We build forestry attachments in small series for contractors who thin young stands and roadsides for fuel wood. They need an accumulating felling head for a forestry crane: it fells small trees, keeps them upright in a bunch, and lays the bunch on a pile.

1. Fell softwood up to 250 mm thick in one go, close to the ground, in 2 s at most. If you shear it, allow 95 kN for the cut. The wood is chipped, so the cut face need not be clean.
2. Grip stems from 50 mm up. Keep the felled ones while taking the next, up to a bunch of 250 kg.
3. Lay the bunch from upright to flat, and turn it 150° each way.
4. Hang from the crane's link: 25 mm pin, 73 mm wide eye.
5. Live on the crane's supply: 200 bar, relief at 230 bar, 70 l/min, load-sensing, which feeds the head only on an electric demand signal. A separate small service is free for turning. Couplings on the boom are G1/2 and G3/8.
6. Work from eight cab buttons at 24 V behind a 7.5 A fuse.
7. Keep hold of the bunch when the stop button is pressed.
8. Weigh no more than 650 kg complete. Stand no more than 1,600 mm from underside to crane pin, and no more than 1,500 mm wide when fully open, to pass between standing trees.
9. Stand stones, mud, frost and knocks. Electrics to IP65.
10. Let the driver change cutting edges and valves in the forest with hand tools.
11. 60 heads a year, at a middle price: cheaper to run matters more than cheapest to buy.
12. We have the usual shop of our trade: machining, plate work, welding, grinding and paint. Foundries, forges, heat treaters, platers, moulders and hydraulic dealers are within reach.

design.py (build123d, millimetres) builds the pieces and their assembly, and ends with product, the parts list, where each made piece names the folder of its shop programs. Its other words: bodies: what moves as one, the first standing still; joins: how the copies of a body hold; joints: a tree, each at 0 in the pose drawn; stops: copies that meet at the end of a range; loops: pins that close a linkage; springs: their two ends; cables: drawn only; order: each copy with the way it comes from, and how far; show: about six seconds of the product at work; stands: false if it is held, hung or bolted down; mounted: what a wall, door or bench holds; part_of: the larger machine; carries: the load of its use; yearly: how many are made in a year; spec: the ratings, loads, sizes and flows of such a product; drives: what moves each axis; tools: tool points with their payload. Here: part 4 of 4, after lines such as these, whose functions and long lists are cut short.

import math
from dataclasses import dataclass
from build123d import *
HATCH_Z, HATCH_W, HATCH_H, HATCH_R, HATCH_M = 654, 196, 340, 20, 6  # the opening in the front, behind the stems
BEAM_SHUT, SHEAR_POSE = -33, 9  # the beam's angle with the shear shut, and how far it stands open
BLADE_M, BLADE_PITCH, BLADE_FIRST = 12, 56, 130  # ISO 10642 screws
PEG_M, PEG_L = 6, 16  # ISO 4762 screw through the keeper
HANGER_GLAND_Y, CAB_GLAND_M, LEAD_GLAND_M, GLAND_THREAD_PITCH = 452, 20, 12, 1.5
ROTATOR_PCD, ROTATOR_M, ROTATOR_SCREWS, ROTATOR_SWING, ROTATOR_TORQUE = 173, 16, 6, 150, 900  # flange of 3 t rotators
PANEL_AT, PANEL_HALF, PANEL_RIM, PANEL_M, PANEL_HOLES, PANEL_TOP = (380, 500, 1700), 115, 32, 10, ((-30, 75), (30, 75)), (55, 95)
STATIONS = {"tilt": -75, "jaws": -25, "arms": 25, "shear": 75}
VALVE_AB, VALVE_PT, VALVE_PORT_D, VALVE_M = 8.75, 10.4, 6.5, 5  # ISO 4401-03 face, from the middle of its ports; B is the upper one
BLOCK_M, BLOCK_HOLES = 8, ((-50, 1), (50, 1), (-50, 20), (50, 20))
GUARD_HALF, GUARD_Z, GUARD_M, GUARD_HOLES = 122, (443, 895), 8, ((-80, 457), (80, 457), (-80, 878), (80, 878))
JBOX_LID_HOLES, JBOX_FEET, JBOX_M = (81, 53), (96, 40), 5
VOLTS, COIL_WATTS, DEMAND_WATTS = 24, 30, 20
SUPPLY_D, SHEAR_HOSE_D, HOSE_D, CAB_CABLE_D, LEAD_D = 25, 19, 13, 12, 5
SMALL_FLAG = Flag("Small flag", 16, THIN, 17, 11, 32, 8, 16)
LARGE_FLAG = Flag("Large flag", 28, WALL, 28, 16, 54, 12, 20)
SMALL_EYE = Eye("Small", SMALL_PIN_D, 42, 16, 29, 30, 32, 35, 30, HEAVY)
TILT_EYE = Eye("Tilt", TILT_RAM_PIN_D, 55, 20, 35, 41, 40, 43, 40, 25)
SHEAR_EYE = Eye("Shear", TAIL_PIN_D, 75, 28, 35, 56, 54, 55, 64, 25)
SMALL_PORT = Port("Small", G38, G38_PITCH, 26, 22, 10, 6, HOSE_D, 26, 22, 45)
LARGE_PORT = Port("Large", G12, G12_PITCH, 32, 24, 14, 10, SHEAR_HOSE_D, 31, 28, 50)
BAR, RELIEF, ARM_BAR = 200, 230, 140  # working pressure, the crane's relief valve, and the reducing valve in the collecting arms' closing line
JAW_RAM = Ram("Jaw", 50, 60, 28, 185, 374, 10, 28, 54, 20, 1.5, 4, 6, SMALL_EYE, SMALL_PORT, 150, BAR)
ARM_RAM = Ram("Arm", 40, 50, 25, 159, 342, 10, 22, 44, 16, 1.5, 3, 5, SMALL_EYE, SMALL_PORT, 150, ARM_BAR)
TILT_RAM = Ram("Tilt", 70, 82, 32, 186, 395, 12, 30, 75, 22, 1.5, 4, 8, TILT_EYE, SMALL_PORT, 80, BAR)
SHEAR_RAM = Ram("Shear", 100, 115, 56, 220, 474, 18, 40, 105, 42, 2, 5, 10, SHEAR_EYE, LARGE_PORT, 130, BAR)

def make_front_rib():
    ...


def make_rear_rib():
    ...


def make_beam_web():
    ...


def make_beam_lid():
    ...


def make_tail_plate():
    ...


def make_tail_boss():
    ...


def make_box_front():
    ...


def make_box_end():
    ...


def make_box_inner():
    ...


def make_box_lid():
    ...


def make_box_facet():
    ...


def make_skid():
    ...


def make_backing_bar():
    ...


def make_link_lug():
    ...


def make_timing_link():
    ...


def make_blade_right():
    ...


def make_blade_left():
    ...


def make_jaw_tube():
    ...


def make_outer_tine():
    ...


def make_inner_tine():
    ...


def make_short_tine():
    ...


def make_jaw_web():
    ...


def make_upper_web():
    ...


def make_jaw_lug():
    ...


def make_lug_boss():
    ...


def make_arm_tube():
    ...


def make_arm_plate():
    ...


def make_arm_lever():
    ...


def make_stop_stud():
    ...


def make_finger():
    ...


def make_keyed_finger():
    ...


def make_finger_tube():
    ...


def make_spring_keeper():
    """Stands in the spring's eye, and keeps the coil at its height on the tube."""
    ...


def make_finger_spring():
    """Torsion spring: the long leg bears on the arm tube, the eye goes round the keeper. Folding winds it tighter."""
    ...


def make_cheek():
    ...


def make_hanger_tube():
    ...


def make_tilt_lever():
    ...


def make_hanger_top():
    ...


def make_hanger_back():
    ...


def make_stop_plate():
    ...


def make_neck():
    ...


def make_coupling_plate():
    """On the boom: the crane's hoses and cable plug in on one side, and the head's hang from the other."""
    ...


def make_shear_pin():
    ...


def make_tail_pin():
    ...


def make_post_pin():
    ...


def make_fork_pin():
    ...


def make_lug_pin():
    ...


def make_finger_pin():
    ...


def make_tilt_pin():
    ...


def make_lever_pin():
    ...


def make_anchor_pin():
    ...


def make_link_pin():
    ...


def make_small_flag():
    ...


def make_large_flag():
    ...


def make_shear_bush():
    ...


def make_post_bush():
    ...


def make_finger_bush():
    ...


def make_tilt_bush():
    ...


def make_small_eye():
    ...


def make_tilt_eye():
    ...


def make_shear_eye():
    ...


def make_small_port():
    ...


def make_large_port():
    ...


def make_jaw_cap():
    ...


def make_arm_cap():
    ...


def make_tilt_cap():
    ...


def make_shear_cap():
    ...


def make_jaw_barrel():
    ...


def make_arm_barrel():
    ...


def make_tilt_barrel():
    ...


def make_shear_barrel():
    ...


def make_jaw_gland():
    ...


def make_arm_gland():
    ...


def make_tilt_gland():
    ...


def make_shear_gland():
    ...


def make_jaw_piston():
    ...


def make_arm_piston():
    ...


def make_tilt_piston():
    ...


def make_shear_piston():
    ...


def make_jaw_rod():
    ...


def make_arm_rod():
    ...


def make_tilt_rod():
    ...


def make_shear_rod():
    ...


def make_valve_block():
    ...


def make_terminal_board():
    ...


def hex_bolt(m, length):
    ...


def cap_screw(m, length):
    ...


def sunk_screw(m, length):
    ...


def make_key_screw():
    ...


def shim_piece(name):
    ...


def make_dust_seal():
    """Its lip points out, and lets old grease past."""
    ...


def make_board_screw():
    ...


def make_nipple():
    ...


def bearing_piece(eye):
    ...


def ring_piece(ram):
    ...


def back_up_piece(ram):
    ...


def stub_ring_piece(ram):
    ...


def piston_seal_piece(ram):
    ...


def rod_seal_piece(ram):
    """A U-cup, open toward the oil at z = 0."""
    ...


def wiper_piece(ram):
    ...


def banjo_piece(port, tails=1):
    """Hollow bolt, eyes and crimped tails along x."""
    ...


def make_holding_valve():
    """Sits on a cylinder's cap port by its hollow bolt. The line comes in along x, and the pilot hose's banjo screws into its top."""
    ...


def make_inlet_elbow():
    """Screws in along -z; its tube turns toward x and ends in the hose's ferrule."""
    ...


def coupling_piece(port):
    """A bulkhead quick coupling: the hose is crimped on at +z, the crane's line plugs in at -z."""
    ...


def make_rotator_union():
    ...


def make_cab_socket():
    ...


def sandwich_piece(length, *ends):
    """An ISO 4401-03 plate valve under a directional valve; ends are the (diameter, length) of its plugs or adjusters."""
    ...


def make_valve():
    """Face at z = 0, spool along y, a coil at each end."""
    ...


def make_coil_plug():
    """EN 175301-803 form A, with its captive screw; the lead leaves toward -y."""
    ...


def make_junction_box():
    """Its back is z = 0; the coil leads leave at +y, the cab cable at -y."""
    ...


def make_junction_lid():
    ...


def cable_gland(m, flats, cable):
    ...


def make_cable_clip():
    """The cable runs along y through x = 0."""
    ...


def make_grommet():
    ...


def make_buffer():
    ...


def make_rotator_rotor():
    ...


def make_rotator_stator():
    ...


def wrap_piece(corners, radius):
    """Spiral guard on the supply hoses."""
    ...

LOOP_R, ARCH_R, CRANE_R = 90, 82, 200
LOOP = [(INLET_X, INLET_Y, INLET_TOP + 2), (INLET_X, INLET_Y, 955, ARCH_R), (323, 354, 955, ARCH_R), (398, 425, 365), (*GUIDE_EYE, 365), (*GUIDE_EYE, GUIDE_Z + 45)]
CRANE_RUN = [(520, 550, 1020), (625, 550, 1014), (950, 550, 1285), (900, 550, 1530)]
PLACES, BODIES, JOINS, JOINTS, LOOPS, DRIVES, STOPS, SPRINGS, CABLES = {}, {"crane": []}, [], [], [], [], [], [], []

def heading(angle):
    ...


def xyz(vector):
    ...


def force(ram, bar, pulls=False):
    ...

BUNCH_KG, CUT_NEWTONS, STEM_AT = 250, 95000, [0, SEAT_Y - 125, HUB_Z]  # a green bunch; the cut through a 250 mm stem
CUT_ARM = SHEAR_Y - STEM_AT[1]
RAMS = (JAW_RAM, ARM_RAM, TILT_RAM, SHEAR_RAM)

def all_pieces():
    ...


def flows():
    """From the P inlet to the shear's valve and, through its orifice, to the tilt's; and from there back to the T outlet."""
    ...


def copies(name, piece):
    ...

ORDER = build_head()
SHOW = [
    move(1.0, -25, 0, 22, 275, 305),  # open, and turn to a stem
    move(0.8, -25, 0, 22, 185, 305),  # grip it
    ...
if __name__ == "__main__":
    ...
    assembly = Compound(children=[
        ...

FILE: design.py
        *copies("Front rib", make_front_rib()),  # Front rib
        *copies("Rear rib", make_rear_rib()),  # Rear rib
        *copies("Beam web", make_beam_web()),  # Beam web
        *copies("Beam lid", make_beam_lid()),  # Beam lid
        *copies("Tail plate", make_tail_plate()),  # Tail plate
        *copies("Tail boss", make_tail_boss()),  # Tail boss
        *copies("Box front", make_box_front()),  # Box front
        *copies("Box end", make_box_end()),  # Box end
        *copies("Box inner", make_box_inner()),  # Box inner
        *copies("Box lid", make_box_lid()),  # Box lid
        *copies("Box facet", make_box_facet()),  # Box facet
        *copies("Skid", make_skid()),  # Skid
        *copies("Backing bar", make_backing_bar()),  # Backing bar
        *copies("Link lug", make_link_lug()),  # Link lug
        *copies("Timing link", make_timing_link()),  # Timing link
        *copies("Blade right", make_blade_right()),  # Blade right
        *copies("Blade left", make_blade_left()),  # Blade left
        *copies("Jaw tube", make_jaw_tube()),  # Jaw tube
        *copies("Outer tine", make_outer_tine()),  # Outer tine
        *copies("Inner tine", make_inner_tine()),  # Inner tine
        *copies("Short tine", make_short_tine()),  # Short tine
        *copies("Jaw web", make_jaw_web()),  # Jaw web
        *copies("Upper web", make_upper_web()),  # Upper web
        *copies("Jaw lug", make_jaw_lug()),  # Jaw lug
        *copies("Lug boss", make_lug_boss()),  # Lug boss
        *copies("Finger", make_finger()),  # Finger
        *copies("Keyed finger", make_keyed_finger()),  # Keyed finger
        *copies("Arm tube", make_arm_tube()),  # Arm tube
        *copies("Arm plate", make_arm_plate()),  # Arm plate
        *copies("Arm lever", make_arm_lever()),  # Arm lever
        *copies("Stop stud", make_stop_stud()),  # Stop stud
        *copies("Finger tube", make_finger_tube()),  # Finger tube
        *copies("Finger spring", make_finger_spring()),  # Finger spring
        *copies("Spring keeper", make_spring_keeper()),  # Spring keeper
        *copies("Cheek", make_cheek()),  # Cheek
        *copies("Hanger tube", make_hanger_tube()),  # Hanger tube
        *copies("Tilt lever", make_tilt_lever()),  # Tilt lever
        *copies("Hanger top", make_hanger_top()),  # Hanger top
        *copies("Hanger back", make_hanger_back()),  # Hanger back
        *copies("Stop plate", make_stop_plate()),  # Stop plate
        *copies("Neck", make_neck()),  # Neck
        *copies("Coupling plate", make_coupling_plate()),  # Coupling plate
        *copies("Valve block", make_valve_block()),  # Valve block
        *copies("Terminal board", make_terminal_board()),  # Terminal board
        *copies("Shear pin", make_shear_pin()),  # Shear pin
        *copies("Tail pin", make_tail_pin()),  # Tail pin
        *copies("Post pin", make_post_pin()),  # Post pin
        *copies("Fork pin", make_fork_pin()),  # Fork pin
        *copies("Lug pin", make_lug_pin()),  # Lug pin
        *copies("Finger pin", make_finger_pin()),  # Finger pin
        *copies("Tilt pin", make_tilt_pin()),  # Tilt pin
        *copies("Lever pin", make_lever_pin()),  # Lever pin
        *copies("Anchor pin", make_anchor_pin()),  # Anchor pin
        *copies("Link pin", make_link_pin()),  # Link pin
        *copies("Small flag", make_small_flag()),  # Small flag
        *copies("Small port", make_small_port()),  # Small port
        *copies("Large flag", make_large_flag()),  # Large flag
        *copies("Large port", make_large_port()),  # Large port
        *copies("Shear bush", make_shear_bush()),  # Shear bush
        *copies("Post bush", make_post_bush()),  # Post bush
        *copies("Finger bush", make_finger_bush()),  # Finger bush
        *copies("Tilt bush", make_tilt_bush()),  # Tilt bush
        *copies("Shear shim", shim_piece("Shear shim")),  # Shear shim
        *copies("Post shim", shim_piece("Post shim")),  # Post shim
        *copies("Tilt shim", shim_piece("Tilt shim")),  # Tilt shim
        *copies("Dust seal", make_dust_seal()),  # Dust seal
        *copies("Small eye", make_small_eye()),  # Small eye
        *copies("Tilt eye", make_tilt_eye()),  # Tilt eye
        *copies("Shear eye", make_shear_eye()),  # Shear eye
        *copies("Jaw barrel", make_jaw_barrel()),  # Jaw barrel
        *copies("Jaw cap", make_jaw_cap()),  # Jaw cap
        *copies("Jaw gland", make_jaw_gland()),  # Jaw gland
        *copies("Jaw piston", make_jaw_piston()),  # Jaw piston
        *copies("Jaw rod", make_jaw_rod()),  # Jaw rod
        *copies("Jaw O-ring", ring_piece(JAW_RAM)),  # Jaw O-ring
        *copies("Jaw back-up ring", back_up_piece(JAW_RAM)),  # Jaw back-up ring
        *copies("Jaw stub ring", stub_ring_piece(JAW_RAM)),  # Jaw stub ring
        *copies("Jaw piston seal", piston_seal_piece(JAW_RAM)),  # Jaw piston seal
        *copies("Jaw rod seal", rod_seal_piece(JAW_RAM)),  # Jaw rod seal
        *copies("Jaw wiper", wiper_piece(JAW_RAM)),  # Jaw wiper
        *copies("Arm barrel", make_arm_barrel()),  # Arm barrel
        *copies("Arm cap", make_arm_cap()),  # Arm cap
        *copies("Arm gland", make_arm_gland()),  # Arm gland
        *copies("Arm piston", make_arm_piston()),  # Arm piston
        *copies("Arm rod", make_arm_rod()),  # Arm rod
        *copies("Arm O-ring", ring_piece(ARM_RAM)),  # Arm O-ring
        *copies("Arm back-up ring", back_up_piece(ARM_RAM)),  # Arm back-up ring
        *copies("Arm stub ring", stub_ring_piece(ARM_RAM)),  # Arm stub ring
        *copies("Arm piston seal", piston_seal_piece(ARM_RAM)),  # Arm piston seal
        *copies("Arm rod seal", rod_seal_piece(ARM_RAM)),  # Arm rod seal
        *copies("Arm wiper", wiper_piece(ARM_RAM)),  # Arm wiper
        *copies("Tilt barrel", make_tilt_barrel()),  # Tilt barrel
        *copies("Tilt cap", make_tilt_cap()),  # Tilt cap
        *copies("Tilt gland", make_tilt_gland()),  # Tilt gland
        *copies("Tilt piston", make_tilt_piston()),  # Tilt piston
        *copies("Tilt rod", make_tilt_rod()),  # Tilt rod
        *copies("Tilt O-ring", ring_piece(TILT_RAM)),  # Tilt O-ring
        *copies("Tilt back-up ring", back_up_piece(TILT_RAM)),  # Tilt back-up ring
        *copies("Tilt stub ring", stub_ring_piece(TILT_RAM)),  # Tilt stub ring
        *copies("Tilt piston seal", piston_seal_piece(TILT_RAM)),  # Tilt piston seal
        *copies("Tilt rod seal", rod_seal_piece(TILT_RAM)),  # Tilt rod seal
        *copies("Tilt wiper", wiper_piece(TILT_RAM)),  # Tilt wiper
        *copies("Shear barrel", make_shear_barrel()),  # Shear barrel
        *copies("Shear cap", make_shear_cap()),  # Shear cap
        *copies("Shear gland", make_shear_gland()),  # Shear gland
        *copies("Shear piston", make_shear_piston()),  # Shear piston
        *copies("Shear rod", make_shear_rod()),  # Shear rod
        *copies("Shear O-ring", ring_piece(SHEAR_RAM)),  # Shear O-ring
        *copies("Shear back-up ring", back_up_piece(SHEAR_RAM)),  # Shear back-up ring
        *copies("Shear stub ring", stub_ring_piece(SHEAR_RAM)),  # Shear stub ring
        *copies("Shear piston seal", piston_seal_piece(SHEAR_RAM)),  # Shear piston seal
        *copies("Shear rod seal", rod_seal_piece(SHEAR_RAM)),  # Shear rod seal
        *copies("Shear wiper", wiper_piece(SHEAR_RAM)),  # Shear wiper
        *copies("Small bearing", bearing_piece(SMALL_EYE)),  # Small bearing
        *copies("Tilt bearing", bearing_piece(TILT_EYE)),  # Tilt bearing
        *copies("Shear bearing", bearing_piece(SHEAR_EYE)),  # Shear bearing
        *copies("Small flag screw", hex_bolt(SMALL_FLAG.m, SMALL_FLAG.screw)),  # Small flag screw
        *copies("Large flag screw", hex_bolt(LARGE_FLAG.m, LARGE_FLAG.screw)),  # Large flag screw
        *copies("Blade screw", sunk_screw(BLADE_M, 25)),  # Blade screw
        *copies("Rotator screw", cap_screw(ROTATOR_M, 110)),  # Rotator screw
        *copies("Plate screw", hex_bolt(PANEL_M, 20)),  # Plate screw
        *copies("Guard screw", hex_bolt(GUARD_M, 16)),  # Guard screw
        *copies("Block screw", hex_bolt(BLOCK_M, 16)),  # Block screw
        *copies("Valve screw", cap_screw(VALVE_M, 90)),  # Valve screw
        *copies("Box screw", cap_screw(JBOX_M, 8)),  # Box screw
        *copies("Lid screw", cap_screw(4, 12)),  # Lid screw
        *copies("Spring peg", cap_screw(PEG_M, PEG_L)),  # Spring peg
        *copies("Key screw", make_key_screw()),  # Key screw
        *copies("Board screw", make_board_screw()),  # Board screw
        *copies("Grease nipple", make_nipple()),  # Grease nipple
        *copies("Small banjo", banjo_piece(SMALL_PORT)),  # Small banjo
        *copies("Twin banjo", banjo_piece(SMALL_PORT, 2)),  # Twin banjo
        *copies("Large banjo", banjo_piece(LARGE_PORT)),  # Large banjo
        *copies("Inlet elbow", make_inlet_elbow()),  # Inlet elbow
        *copies("Supply coupling", coupling_piece(LARGE_PORT)),  # Supply coupling
        *copies("Rotator coupling", coupling_piece(SMALL_PORT)),  # Rotator coupling
        *copies("Rotator union", make_rotator_union()),  # Rotator union
        *copies("Cab socket", make_cab_socket()),  # Cab socket
        *copies("Valve", make_valve()),  # Valve
        *copies("Check valve", sandwich_piece(80, (24, 6), (24, 6))),  # Check valve
        *copies("Overcentre valve", sandwich_piece(100, (20, 38), (20, 38))),  # Overcentre valve
        *copies("Rod line valve", sandwich_piece(90, (20, 38), (22, 6))),  # Rod line valve
        *copies("Arm line valve", sandwich_piece(90, (22, 6), (20, 38))),  # Arm line valve
        *copies("Throttle valve", sandwich_piece(80, (22, 6), (20, 38))),  # Throttle valve
        *copies("Holding valve", make_holding_valve()),  # Holding valve
        *copies("Reducing valve", sandwich_piece(90, (26, 55), (22, 6))),  # Reducing valve
        *copies("Long valve screw", cap_screw(VALVE_M, 130)),  # Long valve screw
        *copies("Hatch screw", hex_bolt(HATCH_M, 10)),  # Hatch screw
        *copies("Cable clip", make_cable_clip()),  # Cable clip
        *copies("Coil plug", make_coil_plug()),  # Coil plug
        *copies("Junction box", make_junction_box()),  # Junction box
        *copies("Junction lid", make_junction_lid()),  # Junction lid
        *copies("Lead gland", cable_gland(LEAD_GLAND_M, 15, LEAD_D)),  # Lead gland
        *copies("Cab gland", cable_gland(CAB_GLAND_M, 24, CAB_CABLE_D)),  # Cab gland
        *copies("Guide grommet", make_grommet()),  # Guide grommet
        *copies("Buffer", make_buffer()),  # Buffer
        *copies("Rotator stator", make_rotator_stator()),  # Rotator stator
        *copies("Rotator rotor", make_rotator_rotor()),  # Rotator rotor
        *copies("Loop wrap", wrap_piece(LOOP, LOOP_R)),  # Loop wrap
        *copies("Crane wrap", wrap_piece(CRANE_RUN, CRANE_R)),  # Crane wrap
    ])

product = {
    "name": "Accumulating felling head",
    "yearly": 60,
    "pieces": all_pieces(),
    "bodies": BODIES,
    "joins": JOINS,
    "joints": JOINTS,
    "loops": LOOPS,
    "stops": STOPS,
    "springs": SPRINGS,
    "drives": DRIVES,
    "tools": [{"on": "Blade right-1", "at": STEM_AT, "payload_kg": BUNCH_KG}],
    # Oil: 200 bar and 70 l/min from a load-sensing crane, by the two large couplings on its boom, to the block's P and T galleries. The block is closed-centre:
    #   the crane's section feeds it only while the demand line is live. Four valves feed the shear, the tilt, both jaws and both collecting arms.
    #   A check valve holds the shear, and an overcentre valve the tilt. Each jaw and collecting cylinder has a holding valve of its own on its cap port,
    #   opened by a pilot hose from its rod port, and each pair an overcentre valve in its rod line (B for the jaws, A for the arms); all give way to a knock at 250 bar.
    #   A throttle slows the shear's opening, so that the oil from its cap side stays within the valves' rating; the cut passes the throttle's check freely.
    #   The collecting arms close at 140 bar and withdraw at 200, with 17.6 and 15.3 kN. The crane's own valve feeds the rotator by the two small couplings.
    # Rail: 24 V in the cab, through a 7.5 A fuse and the stop button to eight buttons; 6 A with one coil of each valve on.
    # Coils: eight of 1.25 A. Each button switches its coil's live core, by the 12-pole socket, the cab cable (0.75 mm2), terminal J9 and a two-core lead from
    #   J1 to J8; three cores are the common 0 V. No coil is live until its button is pressed, and a chafed core blows the fuse. There are no sensors.
    # Demand: diodes D21 to D28 join the eight lines to the twelfth core, which opens the crane's section (0.8 A) while any button is pressed.
    # Stop: the stop button takes away the rail and the crane's pilot pressure: the spools centre, the supply and the rotator stop, and the holding valves keep the grip.
    "cables": CABLES,
    "order": ORDER,
    "show": SHOW,
    "carries": [{"on": ["Outer tine-1", "Short tine-1"], "newtons": BUNCH_KG * 9.81}],
    "stands": False,
    "mounted": ["Rotator stator-1", "Coupling plate-1"],  # the rotator hangs on the crane's pin, and the plate is screwed to its boom
    "part_of": "forestry crane",
    "spec": {
        "grams": 497000,
        "volts": VOLTS,
        "watts": len(STATIONS) * COIL_WATTS,
        "ip": 65,
        "mates": [["Neck-1", f"PCD {ROTATOR_PCD}"], ["Valve block-1", "G1/2"]],
        "work": [{"drive": "shear stroke", "by": "fluid", "out": "shear right", "travel": 22, "newtons": CUT_NEWTONS * CUT_ARM, "rated": force(SHEAR_RAM, BAR)}],
        "loads": [*[{"in": f"{ram.name} barrel-1", "bar": BAR} for ram in RAMS], {"in": "Valve block-1", "bar": BAR},
                  {"on": "Blade right-1", "newtons": CUT_NEWTONS, "way": xyz(heading(SHEAR_POSE))}],  # the left blade takes the same force the other way
        "flows": flows(),
    },
}
